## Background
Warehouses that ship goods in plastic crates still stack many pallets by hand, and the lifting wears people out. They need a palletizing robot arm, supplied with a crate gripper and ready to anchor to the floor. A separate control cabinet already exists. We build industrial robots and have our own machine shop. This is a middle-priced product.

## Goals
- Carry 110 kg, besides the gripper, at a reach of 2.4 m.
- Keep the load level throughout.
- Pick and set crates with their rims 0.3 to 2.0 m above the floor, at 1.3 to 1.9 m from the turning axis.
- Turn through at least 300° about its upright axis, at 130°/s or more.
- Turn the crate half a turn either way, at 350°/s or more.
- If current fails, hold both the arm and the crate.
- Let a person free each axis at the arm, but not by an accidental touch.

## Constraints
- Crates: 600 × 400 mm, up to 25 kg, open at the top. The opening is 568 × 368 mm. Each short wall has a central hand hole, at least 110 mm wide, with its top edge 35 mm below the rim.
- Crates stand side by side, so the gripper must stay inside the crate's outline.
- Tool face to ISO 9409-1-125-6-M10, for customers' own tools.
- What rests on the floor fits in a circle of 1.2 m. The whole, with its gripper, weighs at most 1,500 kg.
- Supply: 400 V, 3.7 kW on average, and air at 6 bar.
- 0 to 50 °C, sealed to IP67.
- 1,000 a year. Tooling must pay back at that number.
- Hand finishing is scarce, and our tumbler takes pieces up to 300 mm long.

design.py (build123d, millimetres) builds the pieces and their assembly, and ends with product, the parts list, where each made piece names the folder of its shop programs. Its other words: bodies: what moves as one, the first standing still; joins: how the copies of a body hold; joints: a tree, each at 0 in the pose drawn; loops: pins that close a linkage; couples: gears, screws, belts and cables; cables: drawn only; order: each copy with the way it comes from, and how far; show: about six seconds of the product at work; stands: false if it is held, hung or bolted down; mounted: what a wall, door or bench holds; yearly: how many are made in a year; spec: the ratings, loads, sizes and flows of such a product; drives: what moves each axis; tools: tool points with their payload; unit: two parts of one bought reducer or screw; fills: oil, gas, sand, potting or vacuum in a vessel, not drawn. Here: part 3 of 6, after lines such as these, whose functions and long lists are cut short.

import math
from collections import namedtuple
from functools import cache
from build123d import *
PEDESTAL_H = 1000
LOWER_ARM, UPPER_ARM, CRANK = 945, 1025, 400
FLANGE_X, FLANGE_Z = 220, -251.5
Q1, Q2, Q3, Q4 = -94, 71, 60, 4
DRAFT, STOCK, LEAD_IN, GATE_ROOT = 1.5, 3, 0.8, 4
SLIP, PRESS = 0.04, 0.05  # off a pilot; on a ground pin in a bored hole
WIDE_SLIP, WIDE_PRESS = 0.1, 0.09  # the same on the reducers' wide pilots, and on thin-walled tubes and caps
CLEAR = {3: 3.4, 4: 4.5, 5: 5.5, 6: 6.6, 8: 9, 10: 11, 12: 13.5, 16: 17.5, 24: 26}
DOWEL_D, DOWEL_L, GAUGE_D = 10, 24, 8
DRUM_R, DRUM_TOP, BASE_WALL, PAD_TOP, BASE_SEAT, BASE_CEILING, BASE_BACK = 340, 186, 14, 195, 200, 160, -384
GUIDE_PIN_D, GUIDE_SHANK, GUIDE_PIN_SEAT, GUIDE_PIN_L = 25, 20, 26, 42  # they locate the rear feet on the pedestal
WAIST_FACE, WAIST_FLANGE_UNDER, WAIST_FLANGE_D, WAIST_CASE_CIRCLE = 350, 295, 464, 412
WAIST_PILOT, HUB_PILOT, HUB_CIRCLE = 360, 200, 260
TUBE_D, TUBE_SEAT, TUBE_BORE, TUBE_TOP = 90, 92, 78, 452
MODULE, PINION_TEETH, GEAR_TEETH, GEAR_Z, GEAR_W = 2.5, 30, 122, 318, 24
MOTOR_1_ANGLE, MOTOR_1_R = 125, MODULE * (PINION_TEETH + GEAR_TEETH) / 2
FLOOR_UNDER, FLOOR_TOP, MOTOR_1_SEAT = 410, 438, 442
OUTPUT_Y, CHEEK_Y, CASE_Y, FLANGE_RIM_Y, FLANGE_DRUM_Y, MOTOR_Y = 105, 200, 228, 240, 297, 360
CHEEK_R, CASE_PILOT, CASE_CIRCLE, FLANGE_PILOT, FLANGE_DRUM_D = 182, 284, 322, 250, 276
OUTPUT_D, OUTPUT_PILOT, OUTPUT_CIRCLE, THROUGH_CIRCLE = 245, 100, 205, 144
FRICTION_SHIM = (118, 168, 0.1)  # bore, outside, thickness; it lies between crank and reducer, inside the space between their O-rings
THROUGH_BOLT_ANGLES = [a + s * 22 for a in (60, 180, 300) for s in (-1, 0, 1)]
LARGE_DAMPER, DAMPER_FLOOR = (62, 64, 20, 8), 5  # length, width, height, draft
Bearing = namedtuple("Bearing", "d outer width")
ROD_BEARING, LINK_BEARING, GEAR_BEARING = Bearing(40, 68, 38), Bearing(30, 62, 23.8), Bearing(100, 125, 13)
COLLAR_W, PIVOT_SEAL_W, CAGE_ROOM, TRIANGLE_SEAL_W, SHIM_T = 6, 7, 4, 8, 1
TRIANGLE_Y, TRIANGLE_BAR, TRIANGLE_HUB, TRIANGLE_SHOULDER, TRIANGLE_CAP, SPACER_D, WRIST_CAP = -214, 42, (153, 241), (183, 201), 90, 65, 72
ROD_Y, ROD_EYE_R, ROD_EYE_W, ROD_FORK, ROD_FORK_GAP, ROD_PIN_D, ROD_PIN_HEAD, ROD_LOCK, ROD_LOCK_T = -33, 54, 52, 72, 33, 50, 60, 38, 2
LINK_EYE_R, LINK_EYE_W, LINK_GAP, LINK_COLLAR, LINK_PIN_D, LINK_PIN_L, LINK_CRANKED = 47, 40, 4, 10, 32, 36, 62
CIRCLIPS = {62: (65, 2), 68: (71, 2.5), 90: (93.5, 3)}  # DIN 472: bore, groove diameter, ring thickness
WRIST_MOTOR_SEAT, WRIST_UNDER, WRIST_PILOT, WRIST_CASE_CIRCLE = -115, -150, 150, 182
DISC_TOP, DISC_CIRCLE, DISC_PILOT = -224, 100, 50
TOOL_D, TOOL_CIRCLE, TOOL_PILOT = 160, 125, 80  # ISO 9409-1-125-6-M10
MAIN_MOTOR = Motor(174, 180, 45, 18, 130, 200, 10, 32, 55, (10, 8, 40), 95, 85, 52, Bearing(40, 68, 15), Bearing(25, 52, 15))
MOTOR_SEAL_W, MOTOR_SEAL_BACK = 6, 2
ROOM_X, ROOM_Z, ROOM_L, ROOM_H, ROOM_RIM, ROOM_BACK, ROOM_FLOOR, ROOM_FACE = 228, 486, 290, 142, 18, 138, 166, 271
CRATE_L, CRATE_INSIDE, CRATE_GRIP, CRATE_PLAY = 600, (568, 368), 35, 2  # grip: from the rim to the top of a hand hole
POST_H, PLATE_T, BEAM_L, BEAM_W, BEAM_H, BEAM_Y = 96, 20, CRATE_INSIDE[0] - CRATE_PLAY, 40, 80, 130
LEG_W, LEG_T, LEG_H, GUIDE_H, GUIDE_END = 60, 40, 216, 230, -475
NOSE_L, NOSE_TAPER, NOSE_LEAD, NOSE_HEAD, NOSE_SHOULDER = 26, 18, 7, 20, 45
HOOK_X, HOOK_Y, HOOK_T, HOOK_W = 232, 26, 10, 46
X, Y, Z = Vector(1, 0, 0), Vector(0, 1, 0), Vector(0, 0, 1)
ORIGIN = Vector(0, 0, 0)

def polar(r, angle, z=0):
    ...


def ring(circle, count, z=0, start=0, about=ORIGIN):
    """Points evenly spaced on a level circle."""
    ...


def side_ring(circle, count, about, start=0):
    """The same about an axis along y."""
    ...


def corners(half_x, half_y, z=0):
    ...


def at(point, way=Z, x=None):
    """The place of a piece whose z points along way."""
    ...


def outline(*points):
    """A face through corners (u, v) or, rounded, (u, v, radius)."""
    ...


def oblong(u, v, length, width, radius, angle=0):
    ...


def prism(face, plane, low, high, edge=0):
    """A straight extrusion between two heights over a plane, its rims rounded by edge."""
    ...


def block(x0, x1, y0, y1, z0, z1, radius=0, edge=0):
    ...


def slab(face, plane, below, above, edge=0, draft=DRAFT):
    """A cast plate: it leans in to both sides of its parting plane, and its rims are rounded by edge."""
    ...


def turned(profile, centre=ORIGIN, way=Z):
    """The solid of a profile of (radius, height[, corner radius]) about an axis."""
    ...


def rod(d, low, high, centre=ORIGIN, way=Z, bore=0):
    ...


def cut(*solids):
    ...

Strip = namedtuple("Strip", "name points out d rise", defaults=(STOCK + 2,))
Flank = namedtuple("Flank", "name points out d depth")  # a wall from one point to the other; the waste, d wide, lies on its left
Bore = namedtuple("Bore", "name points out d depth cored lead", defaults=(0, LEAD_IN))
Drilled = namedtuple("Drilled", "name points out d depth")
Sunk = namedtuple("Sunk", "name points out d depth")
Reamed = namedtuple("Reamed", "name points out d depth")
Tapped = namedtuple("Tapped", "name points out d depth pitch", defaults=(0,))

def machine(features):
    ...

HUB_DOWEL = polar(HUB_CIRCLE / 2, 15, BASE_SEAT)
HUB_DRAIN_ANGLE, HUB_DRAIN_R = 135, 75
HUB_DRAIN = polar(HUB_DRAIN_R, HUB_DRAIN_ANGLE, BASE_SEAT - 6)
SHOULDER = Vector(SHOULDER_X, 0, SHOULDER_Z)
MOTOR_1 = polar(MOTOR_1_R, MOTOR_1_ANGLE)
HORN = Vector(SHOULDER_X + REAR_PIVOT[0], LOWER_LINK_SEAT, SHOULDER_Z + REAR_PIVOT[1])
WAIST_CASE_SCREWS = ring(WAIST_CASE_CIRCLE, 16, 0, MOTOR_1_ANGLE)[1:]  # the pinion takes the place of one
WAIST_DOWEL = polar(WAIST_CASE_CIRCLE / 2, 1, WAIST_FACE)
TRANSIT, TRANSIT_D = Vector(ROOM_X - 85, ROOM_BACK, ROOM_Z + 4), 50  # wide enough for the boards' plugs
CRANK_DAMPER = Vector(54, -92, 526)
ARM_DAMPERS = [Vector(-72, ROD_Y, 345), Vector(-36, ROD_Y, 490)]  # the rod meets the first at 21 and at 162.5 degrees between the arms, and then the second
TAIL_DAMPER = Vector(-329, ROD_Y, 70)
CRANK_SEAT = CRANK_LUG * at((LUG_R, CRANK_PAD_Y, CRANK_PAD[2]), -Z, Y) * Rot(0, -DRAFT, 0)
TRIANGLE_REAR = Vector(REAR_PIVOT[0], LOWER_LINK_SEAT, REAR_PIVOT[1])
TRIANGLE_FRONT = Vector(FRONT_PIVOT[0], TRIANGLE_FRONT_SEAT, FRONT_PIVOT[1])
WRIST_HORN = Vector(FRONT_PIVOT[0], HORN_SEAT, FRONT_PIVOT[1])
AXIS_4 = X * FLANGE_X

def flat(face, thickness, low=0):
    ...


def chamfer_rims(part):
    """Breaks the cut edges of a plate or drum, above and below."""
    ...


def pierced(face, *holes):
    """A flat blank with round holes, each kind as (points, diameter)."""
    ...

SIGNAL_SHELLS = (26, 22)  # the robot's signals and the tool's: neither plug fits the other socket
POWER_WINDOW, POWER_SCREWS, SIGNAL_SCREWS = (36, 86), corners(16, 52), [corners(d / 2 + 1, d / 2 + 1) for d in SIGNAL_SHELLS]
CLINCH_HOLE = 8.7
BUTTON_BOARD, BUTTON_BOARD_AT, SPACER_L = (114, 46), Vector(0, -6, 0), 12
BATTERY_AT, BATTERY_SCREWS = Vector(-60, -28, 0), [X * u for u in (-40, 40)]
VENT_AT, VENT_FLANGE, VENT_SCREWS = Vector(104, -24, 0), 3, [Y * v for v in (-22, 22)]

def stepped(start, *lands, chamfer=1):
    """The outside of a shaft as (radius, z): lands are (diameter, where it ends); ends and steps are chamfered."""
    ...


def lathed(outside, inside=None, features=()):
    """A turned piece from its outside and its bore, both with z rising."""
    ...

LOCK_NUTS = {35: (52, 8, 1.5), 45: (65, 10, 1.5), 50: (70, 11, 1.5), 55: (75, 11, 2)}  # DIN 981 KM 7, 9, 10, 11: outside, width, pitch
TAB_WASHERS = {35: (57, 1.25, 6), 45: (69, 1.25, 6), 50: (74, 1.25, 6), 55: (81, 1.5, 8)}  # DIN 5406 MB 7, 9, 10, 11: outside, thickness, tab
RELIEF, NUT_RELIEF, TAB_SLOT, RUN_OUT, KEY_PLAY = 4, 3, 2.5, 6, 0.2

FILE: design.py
def gear_face(teeth, backlash=0.1):
    """Involute teeth, 20 degrees; one tooth points along +x."""
    pitch = MODULE * teeth / 2
    base, root, tip = pitch * math.cos(math.radians(20)), pitch - 1.25 * MODULE, pitch + MODULE
    involute = lambda r: math.tan(math.acos(min(base / r, 1))) - math.acos(min(base / r, 1))
    half = lambda r: math.degrees((math.pi * MODULE / 2 - backlash) / 2 / pitch + involute(pitch) - involute(r))
    radii, edges = [root + (tip - root) * k / 5 for k in range(6)], []
    for k in range(teeth):
        a, b = 360 * k / teeth, 360 * (k + 1) / teeth
        edges += [Edge.make_spline([polar(r, a - half(r)) for r in radii]), Edge.make_three_point_arc(polar(tip, a - half(tip)), polar(tip, a), polar(tip, a + half(tip))),
                  Edge.make_spline([polar(r, a + half(r)) for r in radii[::-1]]), Edge.make_line(polar(root, a + half(root)), polar(root, b - half(root)))]
    return Face(Wire(edges))


def keyway(m, low, high):
    return block(0, m.shaft / 2 + m.key[1] * 0.4 + 0.2, -m.key[0] / 2, m.key[0] / 2, low, high)


# Pinion of axis 1; z from the motor's flange
SHAFT_SHOULDER = -5
PINION_END, PINION_STEP, PINION_TIP = GEAR_Z - 2 - MOTOR_1_SEAT, -MAIN_MOTOR.reach - 1, MODULE * (PINION_TEETH + 2)
PINION_TEETH_END = PINION_END + GEAR_W + 4
WAIST_PINION = (stepped(PINION_END, (PINION_TIP, PINION_TEETH_END), (56, SHAFT_SHOULDER)),
                [(21, PINION_END), (21, PINION_STEP), (MAIN_MOTOR.shaft / 2, PINION_STEP), (MAIN_MOTOR.shaft / 2, SHAFT_SHOULDER - 1), (MAIN_MOTOR.shaft / 2 + 1, SHAFT_SHOULDER)])


def make_waist_pinion():
    with BuildPart() as part:
        add(lathed(*WAIST_PINION))
        with BuildSketch(Plane.XY.offset(PINION_END)):
            Circle(PINION_TIP / 2 + 2)
            add(gear_face(PINION_TEETH), mode=Mode.SUBTRACT)
        extrude(amount=PINION_TEETH_END - PINION_END, dir=Z, mode=Mode.SUBTRACT)
        cut(keyway(MAIN_MOTOR, PINION_STEP, SHAFT_SHOULDER))
    return part.part


# Turning disc; z from the wrist pivot. Its lower face is ISO 9409-1-125-6-M10.
DISC_SCREW_SEAT, DISC_DOWEL, TOOL_DOWEL = FLANGE_Z + 9.5, polar(53, 180, DISC_TOP), polar(TOOL_CIRCLE / 2, 0)
ZERO_4 = 75  # where the marks of disc and reducer meet at zero
TURNING_DISC = (stepped(FLANGE_Z, (TOOL_D, DISC_TOP)),
                [(TOOL_PILOT / 2 + LEAD_IN, FLANGE_Z), (TOOL_PILOT / 2, FLANGE_Z + LEAD_IN), (TOOL_PILOT / 2, FLANGE_Z + 8), (DISC_PILOT / 2, FLANGE_Z + 8),
                 (DISC_PILOT / 2, DISC_TOP - LEAD_IN), (DISC_PILOT / 2 + LEAD_IN, DISC_TOP)])
TURNING_DISC_HOLES = [Drilled("reducer screws", ring(DISC_CIRCLE, 12, FLANGE_Z, 15), -Z, CLEAR[8], 29), Tapped("tool screws", ring(TOOL_CIRCLE, 6, FLANGE_Z, 30), -Z, 10, 31),
                      Sunk("zero mark", [polar(TOOL_D / 2, ZERO_4, DISC_TOP - 5)], polar(1, ZERO_4), 3, 2)]
TURNING_DISC_CUTS = [Sunk("screw seats", ring(DISC_CIRCLE, 12, FLANGE_Z, 15), -Z, 14.5, DISC_SCREW_SEAT - FLANGE_Z), Reamed("tool dowel", [TOOL_DOWEL + Z * FLANGE_Z], -Z, DOWEL_D, 12),
                     Reamed("reducer dowel", [DISC_DOWEL], Z, DOWEL_D, 12)]


def make_turning_disc():
    return lathed(*TURNING_DISC, TURNING_DISC_HOLES + TURNING_DISC_CUTS)


# ================================================================ gripper
PLATE_TOP, PLATE_UNDER, PLATE_W = -POST_H, -POST_H - PLATE_T, 2 * BEAM_Y + BEAM_W
LEG_X, LEG_TOP, SLOT_PITCH, NUT_PITCH, SLOT_LIP = (BEAM_L - LEG_W) / 2, PLATE_UNDER - 2, 40, 30, 4.3
SLOT_HEIGHTS = [PLATE_UNDER - BEAM_H / 2 + s * SLOT_PITCH / 2 for s in (1, -1)]
RIM_Z, LEG_END, NOSE_T = GUIDE_END, LEG_TOP - LEG_H, (CRATE_INSIDE[1] - CRATE_PLAY - PLATE_W) / 2
NOSE_END, HOOK_Z, HOOK_REACH = RIM_Z - NOSE_L, RIM_Z - CRATE_GRIP - CRATE_PLAY, CRATE_L / 2 - CRATE_PLAY - HOOK_X  # the closed hooks stay inside the crate's outline
GUIDE_SCREW_HEIGHTS, GUIDE_W, GUIDE_T = (-262, -302), 50, 20
PLATE_NUTS, CLAMP_PLATE, CLAMP_PLATE_T = corners(200, BEAM_Y), (110, 30), 4
PAIR = [X * (s * NUT_PITCH / 2) for s in (1, -1)]
HOOK_AXES, DRIVE_SCREWS, DRIVE_H, HOOK_SHAFT, HOOK_FLAT = [Vector(-HOOK_X, -HOOK_Y), Vector(HOOK_X, HOOK_Y)], corners(26, 26), 84, 20, 14
# Each swing drive has a hollow shaft with an ISO 5211 flat-head socket of 14. A screw through that shaft draws the hook rod's spigot onto the socket's floor
DRIVE_SHAFT, DRIVE_SHAFT_TOP, DRIVE_FACE, HOOK_SPIGOT, SOCKET_L = 30, PLATE_UNDER - 12, PLATE_UNDER - DRIVE_H, 18, 30
HOOK_ROD_END, HOOK_ROD_TOP, FLATS_L = HOOK_Z - HOOK_T + 0.5, DRIVE_FACE + SOCKET_L, HOOK_T - 0.5
HOOK_ROD = stepped(HOOK_ROD_END, (HOOK_SHAFT, DRIVE_FACE - 1), (HOOK_SPIGOT - SLIP, HOOK_ROD_TOP), chamfer=LEAD_IN)
HOOK_ROD_TAPS = [Tapped("drive screw", [Z * HOOK_ROD_TOP], Z, 8, 22), Tapped("hook screw", [Z * HOOK_ROD_END], -Z, 8, 22)]
HOOK_ROD_FLATS = [Strip("flat", [out * ((HOOK_FLAT - WIDE_SLIP) / 2) + Vector(0, y, z) for y in (-24, 24)], out, 24) for out in (X, -X) for z in (HOOK_ROD_TOP - FLATS_L + 12, HOOK_Z - 12)]
SENSOR_BOX_AT, VALVE_AT, BOX_FEET, SENSOR_AT = Vector(5, 122, PLATE_TOP), Vector(0, -126, PLATE_TOP), [Vector(s * 92, -14) for s in (1, -1)], Vector(125, PLATE_W / 2, SLOT_HEIGHTS[1])
VALVE_FEET = [Vector(s * 48, 12) for s in (1, -1)]
PLATE_SCREWS = [c + p + Z * PLATE_TOP for c in PLATE_NUTS for p in PAIR]
DRIVE_PLATE_SCREWS = [c + p + Z * PLATE_TOP for c in HOOK_AXES for p in DRIVE_SCREWS]
# A rotary feed-through between flange and post takes air and signals across axis 4. A stay on the reducer holds its ring still, so no line moves there
POST_D, FEED_H, FEED_NECK, FEED_RING, FEED_RING_D, FEED_LUG_R, FEED_LUG_TOP = 156, 76, 144, (-52, -8), 164, 106, -30
FEED_INLETS, FEED_OUTLETS = [Pos(polar(96, a, FEED_LUG_TOP)) for a in (206, 193)], [at(polar(POST_D / 2, a, -64), polar(1, a)) for a in (165, 215)]  # signals, air
STAY_ANGLE, STAY_R, STAY_W, STAY_T, STAY_SCREWS = 225, 90, 26, 4, [Y * z for z in (38, 56)]
STAY_SEAT = at(polar(STAY_R, STAY_ANGLE), polar(1, STAY_ANGLE), polar(1, STAY_ANGLE + 90))
GRIPPER_POST = (stepped(PLATE_TOP - 6, (TOOL_PILOT - SLIP, PLATE_TOP), (POST_D, -FEED_H), (TOOL_PILOT - SLIP, 6 - FEED_H)), [(32, PLATE_TOP - 6), (32, 6 - FEED_H)])
GRIPPER_POST_CUTS = [Drilled("tool screws", ring(TOOL_CIRCLE, 6, -FEED_H, 30), Z, CLEAR[10], POST_H - FEED_H + 1), Reamed("tool dowel", [TOOL_DOWEL - Z * FEED_H], Z, DOWEL_D, 13)]
GRIPPER_PLATE_CUTS = [Bore("post pilot", [Z * PLATE_TOP], Z, TOOL_PILOT, PLATE_T + 0.5, TOOL_PILOT - 4),
                      Tapped("sensor box and valve", [SENSOR_BOX_AT + p for p in BOX_FEET] + [VALVE_AT + p for p in VALVE_FEET], Z, 4, 12),
                      Drilled("beam and drive screws", PLATE_SCREWS + DRIVE_PLATE_SCREWS, Z, CLEAR[8], PLATE_T + 0.5),
                      Drilled("tool screws", ring(TOOL_CIRCLE, 6, PLATE_TOP, 30), Z, CLEAR[10], PLATE_T + 0.5)]
NOSE_SCREWS = [p + Y * (RIM_Z + NOSE_HEAD / 2) for p in PAIR]
GUIDE_CUTS = [Tapped("leg screws", [p + Vector(0, z, GUIDE_T) for z in GUIDE_SCREW_HEIGHTS for p in PAIR], Z, 8, GUIDE_T + 3), Drilled("nose screws", [p + Z * GUIDE_T for p in NOSE_SCREWS], Z, CLEAR[8], GUIDE_T + 1)]
LEG_CUTS = [Drilled("screws", [p + Vector(0, z, LEG_T) for z in (*SLOT_HEIGHTS, *GUIDE_SCREW_HEIGHTS) for p in PAIR], Z, CLEAR[8], LEG_T + 1)]
NOSE_CUTS = [Tapped("guide screws", NOSE_SCREWS, -Z, 8, 18),
             Strip("shoulder", [(s * LEG_W / 2, RIM_Z - 20, NOSE_T) for s in (1, -1)], Z, 40, NOSE_SHOULDER - NOSE_T + 2),
             Flank("right taper", ((LEG_W / 2 - NOSE_LEAD, NOSE_END, 0), (LEG_W / 2, NOSE_END + NOSE_TAPER, 0)), -Z, NOSE_LEAD, NOSE_T + 1),
             Flank("left taper", ((-LEG_W / 2, NOSE_END + NOSE_TAPER, 0), (NOSE_LEAD - LEG_W / 2, NOSE_END, 0)), -Z, NOSE_LEAD, NOSE_T + 1),
             Flank("outer taper", ((LEG_W / 2, NOSE_END, NOSE_T - NOSE_LEAD), (LEG_W / 2, NOSE_END + NOSE_TAPER, NOSE_T)), X, NOSE_LEAD, LEG_W / 2 + 1),
             Flank("outer taper", ((-LEG_W / 2, NOSE_END + NOSE_TAPER, NOSE_T), (-LEG_W / 2, NOSE_END, NOSE_T - NOSE_LEAD)), -X, NOSE_LEAD, LEG_W / 2 + 1)]


def torque_stay_blank():
    w, tip, top = STAY_W / 2, FEED_RING[0], STAY_SCREWS[1].Y + 8
    return pierced(outline((-w, top, 3), (-w, tip + 6), (3 - w, tip), (w - 3, tip), (w, tip + 6), (w, top, 3)), (STAY_SCREWS, CLEAR[6]))


def make_torque_stay():
    return flat(torque_stay_blank(), STAY_T)


def clamp_plate_blank():
    return pierced(oblong(0, 0, *CLAMP_PLATE, 3), (PAIR, CLEAR[8]))


def make_clamp_plate():
    return flat(clamp_plate_blank(), CLAMP_PLATE_T)


def make_gripper_post():
    return lathed(*GRIPPER_POST, GRIPPER_POST_CUTS)


def gripper_plate_blank():
    with BuildSketch() as sketch:
        add(pierced(oblong(0, 0, BEAM_L + 10, PLATE_W, 8), ([ORIGIN], TOOL_PILOT - 4)))
        with Locations((140, 0), (-140, 0)):
            RectangleRounded(84, 150, 20, mode=Mode.SUBTRACT)
    return sketch.face()


def make_gripper_plate():
    with BuildPart() as part:
        add(flat(gripper_plate_blank(), PLATE_T, PLATE_UNDER))
        chamfer_rims(part)
        machine(GRIPPER_PLATE_CUTS)
    return part.part


def beam_section():
    """Slot 8 profile, 40 x 80: its outline and its hollows, as corners."""
    slot = [(-4.1, 0), (-4.1, SLOT_LIP), (-10, SLOT_LIP), (-10, 7.5), (-5.3, 12.2), (5.3, 12.2), (10, 7.5), (10, SLOT_LIP), (4.1, SLOT_LIP), (4.1, 0)]
    w, h = BEAM_W / 2, BEAM_H / 2
    half = [(-w + 1.5, -h), *[(u, v - h) for u, v in slot], (w - 1.5, -h), (w, 1.5 - h), *[(w - v, c + u) for c in (-SLOT_PITCH / 2, SLOT_PITCH / 2) for u, v in slot], (w, h - 1.5)]
    hollow = [(-17, -7), (-10, -7), (-4, -13), (4, -13), (10, -7), (17, -7)]
    cores = [[(p.X, p.Y + c) for p in ring(8, 12)] for c in (-SLOT_PITCH / 2, SLOT_PITCH / 2)]
    return half + [(-u, -v) for u, v in half], [hollow + [(-u, -v) for u, v in hollow], *cores]


def make_gripper_beam():
    rim, hollows = beam_section()
    with BuildPart() as part:
        with BuildSketch(Plane.YZ):
            add(outline(*rim))
            add([outline(*hollow) for hollow in hollows], mode=Mode.SUBTRACT)
        extrude(amount=BEAM_L / 2, both=True)
    return part.part


def make_gripper_leg():
    with BuildPart() as part:
        add(block(-LEG_W / 2, LEG_W / 2, LEG_END, LEG_TOP, 0, LEG_T))
        machine(LEG_CUTS)
    return part.part


def make_crate_nose():
    with BuildPart() as part:
        add(block(-LEG_W / 2, LEG_W / 2, NOSE_END, RIM_Z + NOSE_HEAD, 0, NOSE_SHOULDER))
        machine(NOSE_CUTS)
    return part.part


def make_crate_guide():
    with BuildPart() as part:
        add(block(-GUIDE_W / 2, GUIDE_W / 2, GUIDE_END, GUIDE_END + GUIDE_H, 0, GUIDE_T))
        machine(GUIDE_CUTS)
    return part.part


def make_hook_rod():
    return lathed(HOOK_ROD, features=HOOK_ROD_TAPS + HOOK_ROD_FLATS)


def two_flats(d, across):
    with BuildSketch() as sketch:
        Circle(d / 2)
        Rectangle(across, d, mode=Mode.INTERSECT)
    return sketch.face()


def crate_hook_blank():
    with BuildSketch() as sketch:
        add(oblong(HOOK_REACH - HOOK_W / 2, 0, 2 * HOOK_REACH, HOOK_W, 20))
        Circle(HOOK_REACH, mode=Mode.INTERSECT)
        add(two_flats(HOOK_SHAFT + 0.3, HOOK_FLAT + 0.2), mode=Mode.SUBTRACT)
    return sketch.face()


def make_crate_hook():
    return flat(crate_hook_blank(), HOOK_T, HOOK_Z - HOOK_T)


# ================================================================ standard parts
CAP_HEADS = {3: (5.5, 2.5), 4: (7, 3), 6: (10, 5), 8: (13, 6), 10: (16, 8), 12: (18, 10), 16: (24, 14)}  # ISO 4762: head, key


def hexagon(across, low, high):
    return prism(outline(*[(p.X, p.Y) for p in ring(across / math.cos(math.pi / 6), 6)]), Plane.XY, low, high)


def joined(*solids, less=()):
    with BuildPart() as part:
        add(list(solids))
        if less:
            cut(*less)
    return part.part


@cache
def cap_screw(d, length):
    head, key = CAP_HEADS[d]
    body = turned([(0, -length), (d / 2 - 0.5, -length), (d / 2, 0.5 - length), (d / 2, 0), (head / 2, 0), (head / 2, 0.9 * d), (head / 2 - 0.1 * d, d), (0, d)])
    return joined(body, less=[hexagon(key, 0.45 * d, d)])


def countersunk_screw(d, length):
    return joined(turned([(0, -length), (d / 2, -length), (d / 2, -0.62 * d), (1.12 * d, 0), (0, 0)]), less=[hexagon(0.6 * d, -0.44 * d, 0)])


def button_screw(d, length):
    head = [(0.875 * d, 0), (0.875 * d, 0.1 * d), (0.68 * d, 0.42 * d, 0.5 * d), (0.36 * d, 0.55 * d), (0, 0.55 * d)]
    return joined(turned([(0, -length), (d / 2, -length), (d / 2, 0), *head]), less=[hexagon(0.6 * d, 0.2 * d, d)])


def clinch_nut():
    return joined(rod(11, 0, 4), rod(CLINCH_HOLE, -0.9, 0), less=[rod(6, -1, 4)])


def flanged_sleeve():
    return joined(rod(10, 0, DAMPER_FLOOR - 1), rod(16, DAMPER_FLOOR - 1, DAMPER_FLOOR + 0.5), less=[rod(8.4, 0, 2 * DAMPER_FLOOR)])


def hex_bolt(d, length, across, head):
    return joined(rod(d, -length, 0), hexagon(across, 0, head))


def hex_nut(d, across, height):
    return joined(hexagon(across, 0, height), less=[rod(d, 0, height)])


def washer(bore, outside, t):
    return rod(outside, 0, t, bore=bore)

def diamond_pin():
    """Its lower half is relieved along x, toward the pilot, so that it only clocks the piece."""
    relief = prism(outline((1.4, 5), (3.8, 0), (1.4, -5), (6, -5), (6, 5)), Plane.XY, 0, DOWEL_L / 2)
    return joined(lathed(stepped(0, (DOWEL_D - 0.02, DOWEL_L / 2), (DOWEL_D + PRESS, DOWEL_L))), less=[relief, Rot(0, 0, 180) * relief])


def guide_pin(relieved=False):
    """Its long cone leads the base down; relieved along y, it only clocks the base."""
    r = GUIDE_PIN_D / 2
    shank = stepped(-GUIDE_PIN_SEAT, (GUIDE_SHANK + PRESS, 0), (GUIDE_PIN_D - SLIP, GUIDE_PIN_L))[:-2]
    relief = prism(outline((-r, 3), (0, 10), (r, 3), (r, r), (-r, r)), Plane.XY, 0, GUIDE_PIN_L)
    return joined(lathed([*shank, (r - SLIP / 2, GUIDE_PIN_L - 18), (r - 5, GUIDE_PIN_L)]), less=[relief, Rot(0, 0, 180) * relief] * relieved)


CORD, CORD_GROOVE = 3, 2.3  # all O-rings but those of the button boots
O_RINGS = {"main motor": 140, "wrist motor": 102, "flange": 258, "output": 172, "output pilot": 108, "hub": 212, "tube": TUBE_D, "wrist": 156}  # bores


def o_ring(seat):
    with BuildPart() as part:
        Torus((O_RINGS[seat] + CORD) / 2, CORD / 2)
    return part.part


def o_ring_groove(seat, z, into):
    return rod(O_RINGS[seat] + CORD + 4.1, *sorted((z, z + into * CORD_GROOVE)), bore=O_RINGS[seat] + CORD - 4.1)


def waist_seal_line(out=0):
    """The waist case's O-ring runs round the pilot and bulges round the pinion."""
    large, small, bend = WAIST_PILOT / 2 + 7 + out, 49 + out, 12 - out
    half = math.degrees(math.acos(((large + bend) ** 2 + MOTOR_1_R ** 2 - (small + bend) ** 2) / (2 * (large + bend) * MOTOR_1_R)))
    bends = []
    for centre in (polar(large + bend, MOTOR_1_ANGLE + s * half) for s in (1, -1)):
        a, b = -centre.normalized(), (MOTOR_1 - centre).normalized()
        bends.append([centre + toward * bend for toward in (a, (a + b).normalized(), b)])
    arcs = [(bends[0][0], polar(-large, MOTOR_1_ANGLE), bends[1][0]), (bends[0][2], polar(MOTOR_1_R + small, MOTOR_1_ANGLE), bends[1][2]), *bends]
    return Face(Wire([Edge.make_three_point_arc(*arc) for arc in arcs]))


def waist_o_ring():
    path = waist_seal_line().outer_wire()
    with BuildPart() as part:
        with BuildSketch(Plane(path @ 0, z_dir=path % 0)):
            Circle(CORD / 2)
        sweep(path=path)
    return part.part


def lip_seal(d, outer, width, grip=0):
    """Grip is how far the free lip stands inside the shaft's skin."""
    r, o = d / 2, outer / 2
    return turned([(o, 0), (o, width), (o - 1.8, width), (o - 1.8, 2), (r + 2.2, 2), (r + 2.2, 0.8 * width), (r - grip, 0.8 * width), (r - grip, 0.55 * width), (r + 0.8, 0)])


def sealing_cap(bore, width=8):
    d = bore + 0.3  # its rubber rim is pressed in
    return turned([(d / 2, 0), (d / 2, width - 0.8), (d / 2 - 0.8, width), (0, width), (0, width - 2), (d / 2 - 3, width - 2), (d / 2 - 3, 0)])


def lock_nut(d):
    outside, width, _ = LOCK_NUTS[d]
    body = turned([(d / 2, 0), (outside / 2 - 4, 0), (outside / 2, 2.5), (outside / 2, width), (d / 2, width)])
    return joined(body, less=[Rot(0, 0, 90 * k) * block(outside / 2 - 2.5, outside, -3, 3, 0, width) for k in range(4)])


def tab_washer(d):
    """Its inner tab lies in the journal's slot, and one of its teeth is bent into the nut."""
    (outside, t, tab), slot = TAB_WASHERS[d], LOCK_NUTS[d][0] / 2 - 2.3
    teeth = [Rot(0, 0, 360 * k / 13) * block(d / 2 + 1, outside / 2 - 0.1 if k else slot + t, -2.5, 2.5, 0, t) for k in range(13)]
    return joined(washer(d + 0.1, 2 * slot - 2, t), *teeth, block(slot, slot + t, -2.5, 2.5, t, t + 5), block(d / 2 - TAB_SLOT + 0.2, d / 2 + 1, -tab / 2, tab / 2, 0, t))


def shim(d):
    return washer(d + 0.1, d + 5, SHIM_T)


def friction_shim():
    """The crank's bolts and locating pin pass through it."""
    holes = [(DOWEL_D + 1, 0), *[(CLEAR[16], a) for a in THROUGH_BOLT_ANGLES]]
    return joined(washer(*FRICTION_SHIM), less=[rod(d, -1, 1, polar(THROUGH_CIRCLE / 2, a)) for d, a in holes])


def circlip(bore):
    groove, t = CIRCLIPS[bore]
    return joined(rod(groove, 0, t, bore=bore - 7), less=[block(0, bore, -7, 7, 0, t), *[rod(2.5, 0, t, polar(bore / 2 - 1.5, a)) for a in (-19, 19)]])


def ball_bearing(b, inner, rows=1):
    """One ring; the balls are drawn as a band on the inner one."""
    pitch, ball = (b.d + b.outer) / 4, min((b.outer - b.d) * 0.14, 0.36 * b.width / rows)
    with BuildPart() as part:
        add(rod(2 * pitch - 1.2 * ball, 0, b.width, bore=b.d) if inner else rod(b.outer, 0, b.width, bore=2 * pitch + 1.2 * ball))
        with Locations(*[(0, 0, b.width * (k + 0.5) / rows) for k in range(rows)]):
            Torus(pitch, ball + 0.04 * (not inner), mode=Mode.ADD if inner else Mode.SUBTRACT)
    return part.part


def roller_bearing(b, inner):
    """Two rows between ribs; the rollers are drawn as bands on the inner ring."""
    pitch, roller, play = (b.d + b.outer) / 2, (b.outer - b.d) / 4, 0.04 * (not inner)
    rows = [rod(pitch + roller + 2 * play, a * b.width - play, (a + 0.3) * b.width + play, bore=b.d) for a in (0.15, 0.55)]
    return joined(rod(pitch - 3, 0, b.width, bore=b.d), *rows) if inner else joined(rod(b.outer, 0, b.width, bore=pitch + 3), less=rows)


def taper_bearing(b, inner):
    """Cone with its rollers as a band, or cup; the cup's back is at z = 0."""
    r, o, w = b.d / 2, b.outer / 2, b.width
    race = lambda z: r + 0.55 * (o - r) + 0.27 * z
    if inner:
        return turned([(r, 0), (r + 3, 0), (r + 3, 2), (race(2) - 0.04, 2), (race(0.78 * w) - 0.04, 0.78 * w), (r + 7.5, 0.85 * w), (r + 7.5, w), (r, w)])
    return turned([(race(0), 0), (o - 0.5, 0), (o, 0.5), (o, 0.78 * w), (race(0.78 * w), 0.78 * w)])


# ================================================================ servo motors; z from the flange, the shaft toward -z
def motor_stations(m):
    """Where the stack begins, the brake begins and the rear bearing begins."""
    stack = m.front.width + 19
    return stack, stack + m.stack + 12, m.length - m.rear.width - 3


def motor_section(m, corner):
    quarter = [Vector(u * m.width, v * m.width) for u, v in corner]
    return outline(*[(p.X, p.Y, 2.5) for k in range(4) for p in (q.rotate(Axis.Z, 90 * k) for q in quarter)])


def motor_housing(m):
    stack, _, rear = motor_stations(m)
    room, front = 0.44 * m.width, 4 + m.front.width
    with BuildPart() as part:
        add(prism(motor_section(m, [(0.5, 0.44), (0.44, 0.5)]), Plane.XY, 0, m.flange))
        add(prism(motor_section(m, [(0.5, 0.29), (0.43, 0.29), (0.41, 0.315), (0.315, 0.41), (0.29, 0.43), (0.29, 0.5)]), Plane.XY, m.flange, m.length))
        add(lathed(stepped(-4, (m.pilot - SLIP, 1))))
        cut(turned([(0, -4), (m.seal / 2, -4), (m.seal / 2, MOTOR_SEAL_BACK), (m.front.d / 2 + 0.5, MOTOR_SEAL_BACK), (m.front.d / 2 + 0.5, 3),
                    (m.front.outer / 2 - 3, 3), (m.front.outer / 2 - 3, 4), (m.front.outer / 2, 4), (m.front.outer / 2, front), (room, front),
                    (room, rear), (m.rear.outer / 2, rear), (m.rear.outer / 2, rear + m.rear.width), (m.rear.outer / 2 - 2, rear + m.rear.width), (m.rear.outer / 2 - 2, m.length), (0, m.length)]))
        cut(o_ring_groove("main motor" if m is MAIN_MOTOR else "wrist motor", 0, 1), *[rod(CLEAR[m.screw], 0, m.flange, p) for p in ring(m.circle, 4, 0, 45)])
    return part.part


def motor_cover(m):
    end = m.length + m.cover
    shell = prism(motor_section(m, [(0.5, 0.225), (0.225, 0.5)]), Plane.XY, m.length, end - 4, 2)
    crown = turned([(0, end - 5), (0.47 * m.width, end - 5), (0.47 * m.width, end - 4), (0.24 * m.width, end), (0, end)])
    screws = ring(0.9 * m.width, 4, end, 45)
    return joined(shell, crown, *[rod(9, -5, 0, p) for p in screws], less=[rod(0.92 * m.width, m.length, end - 8), rod(0.46 * m.width, end - 1, end), *[Pos(p) * hexagon(4, -2.5, 0) for p in screws]])


def motor_stator(m):
    a, r, o = motor_stations(m)[0], m.rotor / 2 + 0.7, 0.44 * m.width
    b = a + m.stack
    return turned([(r, a), (r + 4, a), (r + 4, a - 10, 4), (o - 5, a - 10, 4), (o - 5, a), (o, a), (o, b), (o - 5, b), (o - 5, b + 10, 4), (r + 4, b + 10, 4), (r + 4, b), (r, b)])


def motor_key(m):
    w, h, length = m.key
    return prism(oblong(0, (SHAFT_SHOULDER - m.reach) / 2, w, length, w / 2), Plane.YZ, m.shaft / 2 - 0.6 * h, m.shaft / 2 + 0.4 * h)


def shaft_screw(m):
    return 10 if m is MAIN_MOTOR else 6


def motor_rotor(m):
    stack, brake, _ = motor_stations(m)
    shaft = lathed(stepped(-m.reach, (m.shaft - 0.02, SHAFT_SHOULDER), (m.front.d, 4 + m.front.width), (m.front.d + 6, stack), (m.rotor, stack + m.stack), (m.rear.d + 5, brake + 4),
                           (0.62 * m.width, brake + 8), (m.rear.d + 5, m.length - m.rear.width - 3), (m.rear.d, m.length + 4), (m.rear.d + 8, m.length + 20), chamfer=0.5))
    return joined(shaft, less=[motor_key(m), rod(shaft_screw(m), -m.reach, 2.6 * shaft_screw(m) - m.reach)])


def motor_brake(m):
    _, a, b = motor_stations(m)
    r, disc_r, o = m.rear.d / 2 + 9, 0.31 * m.width + 1, 0.38 * m.width
    return turned([(r, a), (o, a), (o, b), (m.rear.outer / 2 + 1, b), (m.rear.outer / 2 + 1, b - 1), (r, b - 1), (r, a + 8.3), (disc_r, a + 8.3), (disc_r, a + 3.7), (r, a + 3.7)])


def motor_resolver(m):
    return rod(m.rear.outer + 14, m.length, m.length + 22, bore=m.rear.d + 9)


def plug_seat(m):
    """On the cover's side toward -y."""
    return at((0, -m.width / 2, m.length + 17), -Y, X)


def main_motor_plug():
    return joined(block(-31, 31, -14, 14, 0, 9, 5), lathed(stepped(8, (22, 24), (18, 32))).moved(Pos(-8, 0)), lathed(stepped(8, (14, 22), (11, 32))).moved(Pos(12, 0)),
                  *[rod(7, 8, 13, p) for p in corners(26, 8)])


def wrist_motor_plug():
    return joined(block(-27, 27, -48, 20, 0, 22, 4, 2), rod(15, 47, 58, (-11, 0, 11), -Y), rod(12, 47, 58, (11, 0, 11), -Y))


# ================================================================ cycloidal reducers
WAIST_MAIN, SHOULDER_MAIN, WRIST_MAIN = Bearing(300, 350, 20), Bearing(230, 272, 24), Bearing(120, 146, 13)
WAIST_MAIN_AT, SHOULDER_MAIN_AT, WRIST_MAIN_AT = (252, 290), (134, 198), (-210, -166)
HUB_TOP, TUBE_RING, CARRIER_BACK = 312, 206, 232
HUB_GALLERY_Z, HUB_RISER_R, HUB_INLET_Z = TUBE_RING + 13, 140, 276  # the drain's riser opens under the centre gear and between the main bearings
WAIST_PORT = at(polar(WAIST_FLANGE_D / 2 - 1, 92, 322), polar(1, 92))  # oil is pumped in here until it shows at the frame's level plug; the hub's port empties the reducer
CASE_SCREW_SEAT, CASE_DOWEL = CASE_Y - 10, polar(CASE_CIRCLE / 2, 0, CHEEK_Y)
CASE_SCREWS = ring(CASE_CIRCLE, 2, CASE_SCREW_SEAT, 90)


def zero_mark(r, low, high):
    """A V-notch in a rim, toward +x; at zero it stands in line with its fellow across the joint."""
    return prism(outline((r - 1.5, 0), (r + 1, 2.5), (r + 1, -2.5)), Plane.XY, low, high)


def waist_hub():
    pilot, seat = (HUB_PILOT - WIDE_SLIP) / 2, HUB_TOP - GEAR_BEARING.width
    land, groove = TUBE_D / 2 + 0.2, TUBE_D / 2 + CORD_GROOVE
    body = turned([(land + 2, BASE_SEAT - 6), (pilot - 1, BASE_SEAT - 6), (pilot, BASE_SEAT - 5), (pilot, BASE_SEAT), (193, BASE_SEAT), (193, 238), (160, 238), (160, 252), (150, 252), (150, HUB_TOP),
                   (62.5, HUB_TOP), (62.5, seat), (59, seat), (59, seat - 2), (51, seat - 2), (51, TUBE_RING + 8), (land, TUBE_RING + 8),
                   (land, TUBE_RING + 1.9), (groove, TUBE_RING + 1.9), (groove, TUBE_RING - 1.9), (land, TUBE_RING - 1.9), (land, BASE_SEAT - 2)])
    out = polar(1, HUB_DRAIN_ANGLE)
    drain = joined(rod(16, 0, 15, HUB_DRAIN), rod(10, 0, 30, HUB_DRAIN), rod(8, 48, HUB_RISER_R, Z * HUB_GALLERY_Z, out),
                   rod(10, HUB_GALLERY_Z - 5, HUB_TOP, out * HUB_RISER_R), rod(6, HUB_RISER_R, WAIST_MAIN.d / 2 + 1, Z * HUB_INLET_Z, out))
    return joined(body, less=[drain, zero_mark(193, 222, 238), o_ring_groove("hub", BASE_SEAT, 1), rod(DOWEL_D, 0, 14, HUB_DOWEL), *[rod(16, 0, 30, p) for p in ring(HUB_CIRCLE, 12, BASE_SEAT)]])


def waist_case():
    pilot, under, o = (WAIST_PILOT - WIDE_SLIP) / 2, WAIST_FLANGE_UNDER, WAIST_FLANGE_D / 2
    body = turned([(194, 240), (194, 248), (214, 280), (214, under), (o, under, 2), (o, WAIST_FACE, 2), (pilot, WAIST_FACE), (pilot, WAIST_FACE + 4), (pilot - 1, WAIST_FACE + 5), (156.5, WAIST_FACE + 5),
                   (156.5, 314), (168, 314), (168, 310), (175, 310), (175, 290), (168, 290), (168, 272), (175, 272), (175, 240)])
    return joined(body, rod(112, under, WAIST_FACE, MOTOR_1) - rod(WAIST_PILOT, under, WAIST_FACE), less=[
        flat(waist_seal_line(2.05) - waist_seal_line(-2.05), CORD_GROOVE, WAIST_FACE - CORD_GROOVE),
        zero_mark(194, 240, 248), rod(86, 312, 360, MOTOR_1), rod(DOWEL_D, -14, 0, WAIST_DOWEL), WAIST_PORT * rod(16, -16, 0), WAIST_PORT * rod(28, 0, 5), WAIST_PORT * rod(10, -80, 0),
        *[rod(CLEAR[12], under, WAIST_FACE, p) for p in WAIST_CASE_SCREWS], *[rod(44, 244, under, p * 1.05) for p in WAIST_CASE_SCREWS]])


def centre_gear():
    low, high = HUB_TOP - GEAR_BEARING.width, WAIST_FACE + 6
    sleeve = lathed(stepped(low - 24, (99, low), (100, HUB_TOP), (106, high), (100, high + GEAR_BEARING.width - 1), chamfer=0.4))
    return joined(sleeve, flat(gear_face(GEAR_TEETH), GEAR_W, GEAR_Z), less=[rod(TUBE_D + 3, 260, 380)])


def shoulder_case():
    pilot, back = (CASE_PILOT - WIDE_SLIP) / 2, (FLANGE_PILOT - WIDE_SLIP) / 2
    body = turned([(136, 118), (pilot - 1, 118), (pilot, 119), (pilot, CHEEK_Y), (180, CHEEK_Y), (180, CASE_Y, 2), (back, CASE_Y), (back, CASE_Y + 6), (back - 1, CASE_Y + 7), (117, CASE_Y + 7),
                   (117, 223), (130, 223), (130, 222), (136, 222), (136, 198), (130, 198), (130, 158), (136, 158)])
    return joined(body, less=[o_ring_groove("flange", CASE_Y, -1), *[rod(CLEAR[12], CHEEK_Y, CASE_Y, p) for p in ring(CASE_CIRCLE, 16, 0, 11.25)], rod(DOWEL_D, 0, 14, CASE_DOWEL),
                              *[rod(d, low, CASE_Y - CASE_SCREW_SEAT, p) for p in CASE_SCREWS for d, low in ((CLEAR[8], CHEEK_Y - CASE_SCREW_SEAT), (14, 0))]])


def shoulder_carrier():
    body = lathed(stepped(OUTPUT_Y - 7, (OUTPUT_PILOT - SLIP, OUTPUT_Y), (OUTPUT_D, 133), (240, 134), (230, CARRIER_BACK), chamfer=0.5))
    return joined(body, less=[rod(38, 195, CARRIER_BACK), o_ring_groove("output", OUTPUT_Y, 1), o_ring_groove("output pilot", OUTPUT_Y, 1), rod(DOWEL_D, 0, 14, polar(THROUGH_CIRCLE / 2, 0, OUTPUT_Y)),
                              *[rod(12, 0, 24, p) for p in ring(OUTPUT_CIRCLE, 20, OUTPUT_Y, 9)],
                              *[rod(CLEAR[16], OUTPUT_Y, CARRIER_BACK, polar(THROUGH_CIRCLE / 2, a)) for a in THROUGH_BOLT_ANGLES]])


def input_gear(m, hub, d, end):
    """It is keyed to the motor's shaft and drawn against its shoulder by a screw."""
    screw, seat = shaft_screw(m), input_screw_seat(m)
    return joined(lathed(stepped(end, (d, seat - 2), (hub, SHAFT_SHOULDER))),
                  less=[rod(m.shaft, -m.reach - 1, 0), keyway(m, -m.reach - 1, 0), rod(CLEAR[screw], end, 0), rod(CAP_HEADS[screw][0] + 1.5, end, seat)])


def input_screw_seat(m):
    return -m.reach - 1.3 * shaft_screw(m)


WRIST_SCREW_SEAT = -176
GREASE_PORTS = [at(polar(r, angle, z), polar(1, angle), Z) for r, angle, z in ((90, ZERO_4, -208), (100, ZERO_4 + 180, -172))]  # out, in
STAY_HOLES = [Pos(Z * FLANGE_Z) * STAY_SEAT * Pos(p) for p in STAY_SCREWS]


def wrist_case():
    pilot = (WRIST_PILOT - WIDE_SLIP) / 2
    body = turned([(73, -222), (83, -222, 1.5), (83, -185), (101, -185, 2), (101, WRIST_UNDER), (pilot, WRIST_UNDER), (pilot, WRIST_UNDER + 6), (pilot - 1, WRIST_UNDER + 7), (69.5, WRIST_UNDER + 7),
                   (69.5, -153), (73, -153), (73, -166), (69.5, -166), (69.5, -197), (73, -197)])
    screws = ring(WRIST_CASE_CIRCLE, 12)
    boss = Rot(0, 0, ZERO_4) * joined(block(76, 90, -14, 14, -222, -184, 2), less=[zero_mark(90, -222, -216)])
    ports = [port * joined(rod(8, -10, 0), rod(16, 0, 2), rod(3, -depth, 0, X * -2)) for port, depth in zip(GREASE_PORTS, (18, 32))]
    pad = Rot(0, 0, STAY_ANGLE) * block(76, STAY_R, -14, 14, -222, -184, 1)
    return joined(body, boss, pad, less=[*ports, *[hole * rod(6, -11, 0) for hole in STAY_HOLES], o_ring_groove("wrist", WRIST_UNDER, -1), *[rod(CLEAR[8], -185, WRIST_UNDER, p) for p in screws], *[rod(14, -186, WRIST_SCREW_SEAT, p) for p in screws]])


def wrist_carrier():
    body = lathed(stepped(DISC_TOP - 5, (DISC_PILOT - SLIP, DISC_TOP), (126, -210), (120, -152), chamfer=0.5))
    return joined(body, less=[rod(35, -163, -150), rod(22, -185, -150), rod(DOWEL_D, 0, 13, DISC_DOWEL), *[rod(8, 0, 16, p) for p in ring(DISC_CIRCLE, 12, DISC_TOP, 15)]])


def oil_plug():
    return joined(rod(16, -12, 0), rod(21, 0, 5), less=[hexagon(8, -2, 5)])


def grease_plug():
    return joined(rod(8, -8, 0), rod(12, 0, 3), less=[hexagon(4, -2, 3)])


def level_plug():
    return joined(rod(16, -10, 0), less=[hexagon(8, -5, 0)])


DRAIN_NIPPLE_L, BULKHEAD_L, HOSE_TAIL = 42, 18, 24


def hose_tail():
    """Three barbs for a hose of 8 x 12, inside the sleeve that is crimped over it."""
    barbs = [p for z in (5, 11, 17) for p in ((4, z), (4.5, z), (4, z + 5))]
    return turned([(3, 0), (7.5, 0), (7.5, HOSE_TAIL - 2), (6, HOSE_TAIL - 2), (6, 2), (4, 2), *barbs, (3.6, HOSE_TAIL), (3, HOSE_TAIL)])


def drain_nipple():
    return joined(rod(16, -12, 0), hexagon(19, 0, DRAIN_NIPPLE_L), Pos(Z * DRAIN_NIPPLE_L) * hose_tail(), less=[rod(6, -12, DRAIN_NIPPLE_L)])


def oil_coupling(shank=12):
    """Its valve is shut, and is drawn solid."""
    return joined(rod(16, -shank, 0), rod(22, 0, 8), lathed(stepped(7, (32, 34), chamfer=4)), less=[rod(6, -shank, 8)])


def oil_outlet():
    return joined(oil_coupling(BULKHEAD_L), at(Z * -BULKHEAD_L, -Z) * hose_tail())


# ================================================================ electrical and pneumatic parts; z out of the face that carries them
def power_socket():
    return joined(block(-22, 22, -58, 58, 0, 5, 4), block(-20, 20, -46, 46, 5, 28, 4), block(-17, 17, -41, 41, -16, 0, 3), less=[rod(CLEAR[4], 0, 5, p) for p in POWER_SCREWS] + [block(-16, 16, -41, 41, 14, 28, 3)])


def power_plug():
    return joined(block(-16, 16, -41, 41, 14, 28, 3), slab(oblong(0, 0, 42, 94, 8), Plane.XY.offset(28), 0, 58, 5, draft=3), rod(34, 85, 104))


def signal_socket(k):
    half = SIGNAL_SHELLS[k] / 2 + 6
    return joined(block(-half, half, -half, half, 0, 3, 4), rod(SIGNAL_SHELLS[k], -14, 20), less=[rod(CLEAR[4], 0, 3, p) for p in SIGNAL_SCREWS[k]])


def signal_plug(k):
    shell = SIGNAL_SHELLS[k]
    return joined(lathed(stepped(8, (shell + 5, 32), (shell - 2, 58), (16, 68))), less=[rod(shell, 8, 20)])


def air_inlet():
    return joined(rod(16, -22, 0), hexagon(22, 0, 8), rod(19, 8, 70), rod(24, -42, 12, Z * 70, Y))


LUG_T, LUG_END, BONDED_SEAL = 1.5, Vector(15, 0, 22), 1
TRANSIT_WAYS = list(zip(side_ring(28, 5, ORIGIN, 108), (9, 7, 7, 7, 7)))  # and the cable in each


def ring_lug():
    return joined(rod(16, 0, LUG_T), block(0, LUG_END.X, -3.5, 3.5, 0, LUG_T), rod(8.4, 0, LUG_END.Z, X * LUG_END.X), less=[rod(8.4, 0, LUG_T)])


def cable_transit():
    """Along y; as tightened, it swells against its hole."""
    wall = ROOM_FLOOR - ROOM_BACK
    return joined(rod(TRANSIT_D + 0.6, 0, wall, way=Y), rod(TRANSIT_D + 8, wall, wall + 4, way=Y), less=[rod(d, 0, wall + 4, p, Y) for p, d in TRANSIT_WAYS])


def tube_grommet():
    r = TUBE_BORE / 2 + 0.2
    return turned([(r - 3, -18), (r - 1, -18), (r, -16), (r, 0), (r + 6, 0), (r + 6, 5, 3), (r - 3, 5, 5)])


def cable_strap(bundle):
    """It is drawn tight round the bundle and its cradle."""
    return joined(rod(bundle + 6.4, -3, 3, Z * -2, X), less=[rod(bundle + 4, -3, 3, Z * -2, X)])


def cable_clamp(bundle, stem, tapped=False):
    """An open cradle on a hexagon post, into which the finished harness is laid."""
    cradle = rod(bundle + 4, -9, 9, Z * (stem - 2), X) & block(-9, 9, -bundle, bundle, 0, stem - bundle / 4)
    room = [rod(bundle, -10, 10, Z * stem, X), Pos(Z * stem) * cable_strap(bundle)]
    return joined(hexagon(17, 0, stem - bundle / 2 - 1), cradle, *[rod(8, -13, 0)] * (not tapped), less=room + [rod(8, 0, 17)] * tapped)


def vent():
    return joined(block(-16, 16, -30, 30, 0, VENT_FLANGE, 5), block(-12, 12, -15, 15, VENT_FLANGE - 2, 8, 4, 1.5), less=[rod(10, 0, 5), block(-6, 6, -8, 8, 6, 8, 2), *[rod(CLEAR[3], 0, VENT_FLANGE, p) for p in VENT_SCREWS]])


def board_spacer():
    return joined(hexagon(5.5, 0, SPACER_L), rod(3, -6, 0), less=[rod(3, SPACER_L - 8, SPACER_L)])


def cover_spacer():
    return joined(hexagon(5.5, 0, SPACER_L), less=[rod(3, 0, SPACER_L)])


def board_plug(pins):
    """A header with its keyed plug, 2.5 pitch."""
    return joined(block(-1.25 * pins - 1.2, 1.25 * pins + 1.2, -2.9, 2.9, 0, 7), block(-1.25 * pins - 0.4, 1.25 * pins + 0.4, -2, 2, 7, 10))


def brake_button():
    return joined(block(-6, 6, -6, 6, 0, 7, 1), lathed(stepped(6, (9, SPACER_L + 14))))


BOOT_RING, BOOT_CORD, BOOT_GROOVE, BOOT_SHANK = 13, 1.5, 1.15, 6


def button_boot():
    """A bush with its boot bonded on. Its own nut draws its collar onto the cover, which squeezes the O-ring by a quarter."""
    body = turned([(4.7, -BOOT_SHANK), (6, -BOOT_SHANK), (6, 0), (9.2, 0), (9.2, 2.5), (5.5, 2.5), (5.5, 13.2, 1.5), (0, 13.2), (0, 12.2), (4.7, 12.2)])
    return joined(body, less=[rod(BOOT_RING + BOOT_CORD + 2, 0, BOOT_GROOVE, bore=BOOT_RING + BOOT_CORD - 2)])


def boot_o_ring():
    with BuildPart() as part:
        Torus((BOOT_RING + BOOT_CORD) / 2, BOOT_CORD / 2)
    return part.part


def battery():
    return joined(block(-32, 32, -18, 18, 0, 19, 4, 3), block(-46, 46, -7, 7, 0, 6, 3), less=[rod(3, 0, 6, p) for p in BATTERY_SCREWS])


SENSOR_PORTS = [X * u for u in (-70, -42, -14, 14, 42, 70)]


def sensor_box():
    return joined(block(-100, 100, -22, 18, 0, 16, 4), less=[rod(CLEAR[4], 0, 16, p) for p in BOX_FEET] + [rod(12, 6, 16, p) for p in SENSOR_PORTS])


def sensor_plug():
    return lathed(stepped(-9, (12, 0), (15, 12), (13, 38), (9, 48), chamfer=0.8))


def valve():
    return joined(block(-56, 56, -20, 20, 0, 16, 3), block(-38, 38, -14, 14, 16, 44, 3), less=[rod(CLEAR[4], 0, 16, p) for p in VALVE_FEET])


PUSH_IN = 16  # how far a hose fitting stands out


def feed_through_rotor():
    """Both faces are ISO 9409-1-125-6-M10."""
    body = lathed(stepped(-FEED_H, (POST_D, FEED_RING[0]), (FEED_NECK, FEED_RING[1]), (POST_D, 0), (TOOL_PILOT - SLIP, 6)))
    signals, air = FEED_OUTLETS
    return joined(body, signals * rod(17, -4, 0), air * rod(16, -4, PUSH_IN), less=[
        rod(64, -FEED_H, 6), rod(TOOL_PILOT, -FEED_H, 8 - FEED_H), signals * rod(12, -10, 0), air * rod(7, -10, PUSH_IN),
        *[rod(CLEAR[10], -FEED_H, 0, p) for p in ring(TOOL_CIRCLE, 6, 0, 30)], *[rod(DOWEL_D, z, z + 14, TOOL_DOWEL) for z in (-FEED_H, -14)]])


def feed_through_ring():
    low, high = FEED_RING[0] + SLIP, FEED_RING[1] - SLIP
    lug = rod(2 * FEED_LUG_R, low, FEED_LUG_TOP) & prism(outline((0, 0), *[tuple(polar(2 * FEED_LUG_R, a))[:2] for a in (185, 240)]), Plane.XY, low, high)
    signals, air = FEED_INLETS
    return joined(rod(FEED_RING_D, low, high), lug, air * rod(16, 0, PUSH_IN), less=[
        rod(FEED_NECK + 0.06, low, high), signals * rod(12, -10, 0), air * rod(7, -10, PUSH_IN), STAY_SEAT * block(-STAY_W / 2 - 0.3, STAY_W / 2 + 0.3, low, high, -1, STAY_T + 1)])


def swing_drive_body():
    top = PLATE_UNDER
    return joined(block(-35, 35, -35, 35, top - DRIVE_H, top, 6), less=[rod(DRIVE_SHAFT + 0.06, DRIVE_FACE, top), rod(44.2, top - 64.05, top - 23.95), *[rod(8, top - 16, top, p) for p in DRIVE_SCREWS]])


def swing_drive_shaft():
    r, flats = HOOK_SPIGOT / 2, FLATS_L - 0.5
    mouth = turned([(0, DRIVE_FACE), (r + LEAD_IN, DRIVE_FACE), (r, DRIVE_FACE + LEAD_IN), (r, HOOK_ROD_TOP - flats), (HOOK_FLAT / 2 - 1, HOOK_ROD_TOP - flats + 2), (0, HOOK_ROD_TOP - flats + 2)])
    return joined(rod(DRIVE_SHAFT, DRIVE_FACE, DRIVE_SHAFT_TOP), rod(44, PLATE_UNDER - 64, PLATE_UNDER - 24),
                  less=[mouth, flat(two_flats(HOOK_SPIGOT, HOOK_FLAT), flats, HOOK_ROD_TOP - flats), rod(CLEAR[8], DRIVE_FACE, DRIVE_SHAFT_TOP)])


def slot_nut():
    section = outline((-9, 0), (9, 0), (9, -3), (5.5, -6.5), (-5.5, -6.5), (-9, -3))
    return joined(prism(section, Plane.YZ, -25, 25), less=[rod(8, -7, 0, p) for p in PAIR])


SENSOR_DROP, SENSOR_REACH, SENSOR_OUT = 128, 130, 35


def sensor_stand():
    """x along the beam, y down, z out of the beam's face."""
    corner, eye = Vector(0, SENSOR_DROP, SENSOR_OUT), Vector(-SENSOR_REACH, SENSOR_DROP, SENSOR_OUT)
    return joined(block(-25, 25, -14, 14, 0, 10, 4), block(-7, 7, -14, 14, 10, SENSOR_OUT + 10, 2), rod(10, 0, SENSOR_DROP + 22, Z * SENSOR_OUT, Y), Pos(corner) * block(-26, 14, -13, 13, -13, 13, 4, 2),
                  rod(10, 0, SENSOR_REACH, corner, -X), rod(26, -8, 8, eye, Y), less=[rod(18, -9, 9, eye, Y), *[rod(CLEAR[8], 0, 10, p) for p in PAIR]])


def crate_sensor():
    return joined(rod(18, -24, 22), rod(11, 22, 36), hexagon(22, 8, 13))


# ================================================================ where the links stand
BASE = Pos(0, 0, PEDESTAL_H)
FRAME = BASE * Rot(0, 0, Q1)
AXIS_2 = FRAME * Pos(SHOULDER)
LOWER, CRANKED = AXIS_2 * Rot(0, Q2, 0), AXIS_2 * Rot(0, Q3, 0)
TRIANGLE = LOWER * Pos(0, 0, LOWER_ARM) * Rot(0, -Q2, 0)
UPPER = TRIANGLE * Rot(0, Q3, 0)
HAND = UPPER * Pos(UPPER_ARM, 0, 0) * Rot(0, -Q3, 0)
DISC = HAND * Pos(AXIS_4) * Rot(0, 0, Q4)
GRIPPER = DISC * Pos(0, 0, FLANGE_Z)
ROD = CRANKED * Pos(-CRANK, ROD_Y, 0) * Rot(0, Q2 - Q3, 0)
LOWER_LINK = FRAME * Pos(HORN - Y * (LINK_GAP + LINK_EYE_W / 2)) * Rot(0, Q2, 0)
UPPER_LINK = TRIANGLE * Pos(TRIANGLE_FRONT + Y * (LINK_GAP + LINK_EYE_W / 2)) * Rot(0, Q3 + 90, 0)
LEFT, RIGHT, FLIP = at(ORIGIN, Y, X), at(ORIGIN, -Y, X), Rot(180, 0, 0)
SIDES = (LEFT, RIGHT)


def lift(z):
    return Pos(0, 0, z)


def each(places, *shifts):
    """Every place with every shift."""
    return [place * (shift if isinstance(shift, Location) else Pos(shift)) for place in (places if isinstance(places, list) else [places]) for shift in shifts]


def all_of(places, *shifts):
    return {body: each(place, *shifts) for body, place in places.items()}


CHEEKS = each(AXIS_2, *SIDES)
OUTPUTS, RIGHT_FOOT = {"lower arm": LOWER * LEFT, "crank": CRANKED * RIGHT}, LOWER * RIGHT
MOTORS = [FRAME * Pos(MOTOR_1 + Z * MOTOR_1_SEAT) * Rot(0, 0, MOTOR_1_ANGLE + 180), CHEEKS[0] * lift(MOTOR_Y) * Rot(0, 0, 180), CHEEKS[1] * lift(MOTOR_Y)]
MOTOR_4 = HAND * Pos(AXIS_4 + Z * WRIST_MOTOR_SEAT) * Rot(0, 0, 180)
ROTORS = {"rotor 1": MOTORS[0] * Rot(0, 0, 180 / PINION_TEETH), "rotor 2": MOTORS[1], "rotor 3": MOTORS[2]}
SHOULDER_ROTORS = {body: ROTORS[body] for body in ("rotor 2", "rotor 3")}
ELBOW_EARS, ELBOW_LUGS = each(LOWER * lift(LOWER_ARM), *SIDES), each(UPPER, *SIDES)
WRIST_EARS, WRIST_LUGS = each(HAND, *SIDES), each(UPPER * Pos(UPPER_ARM, 0, 0), *SIDES)
TRIANGLE_SEATS = (lift(TRIANGLE_SHOULDER[0]) * FLIP, lift(TRIANGLE_SHOULDER[1]))
ROD_PINS = {body: link * at((-CRANK, ROD_Y - ROD_FORK, 0), Y, X) for body, link in (("crank", CRANKED), ("upper arm", UPPER))}
LINK_PINS = {"frame": [FRAME * at(HORN, -Y, X)], "triangle": [TRIANGLE * at(TRIANGLE_REAR, -Y, X), TRIANGLE * at(TRIANGLE_FRONT, Y, X)], "wrist": [HAND * at(WRIST_HORN, -Y, X)]}
LINK_EYES = {"lower link": [LINK_PINS["frame"][0], LINK_PINS["triangle"][0]], "upper link": [LINK_PINS["triangle"][1], LINK_PINS["wrist"][0]]}
CRANK_DAMPERS = {"frame": [FRAME * at(CRANK_DAMPER, Z, Y)], "crank": [CRANKED * CRANK_SEAT]}
LARGE_DAMPERS = {"lower arm": [LOWER * at(p, -X, Z) for p in ARM_DAMPERS], "upper arm": [UPPER * Pos(TAIL_DAMPER)]}
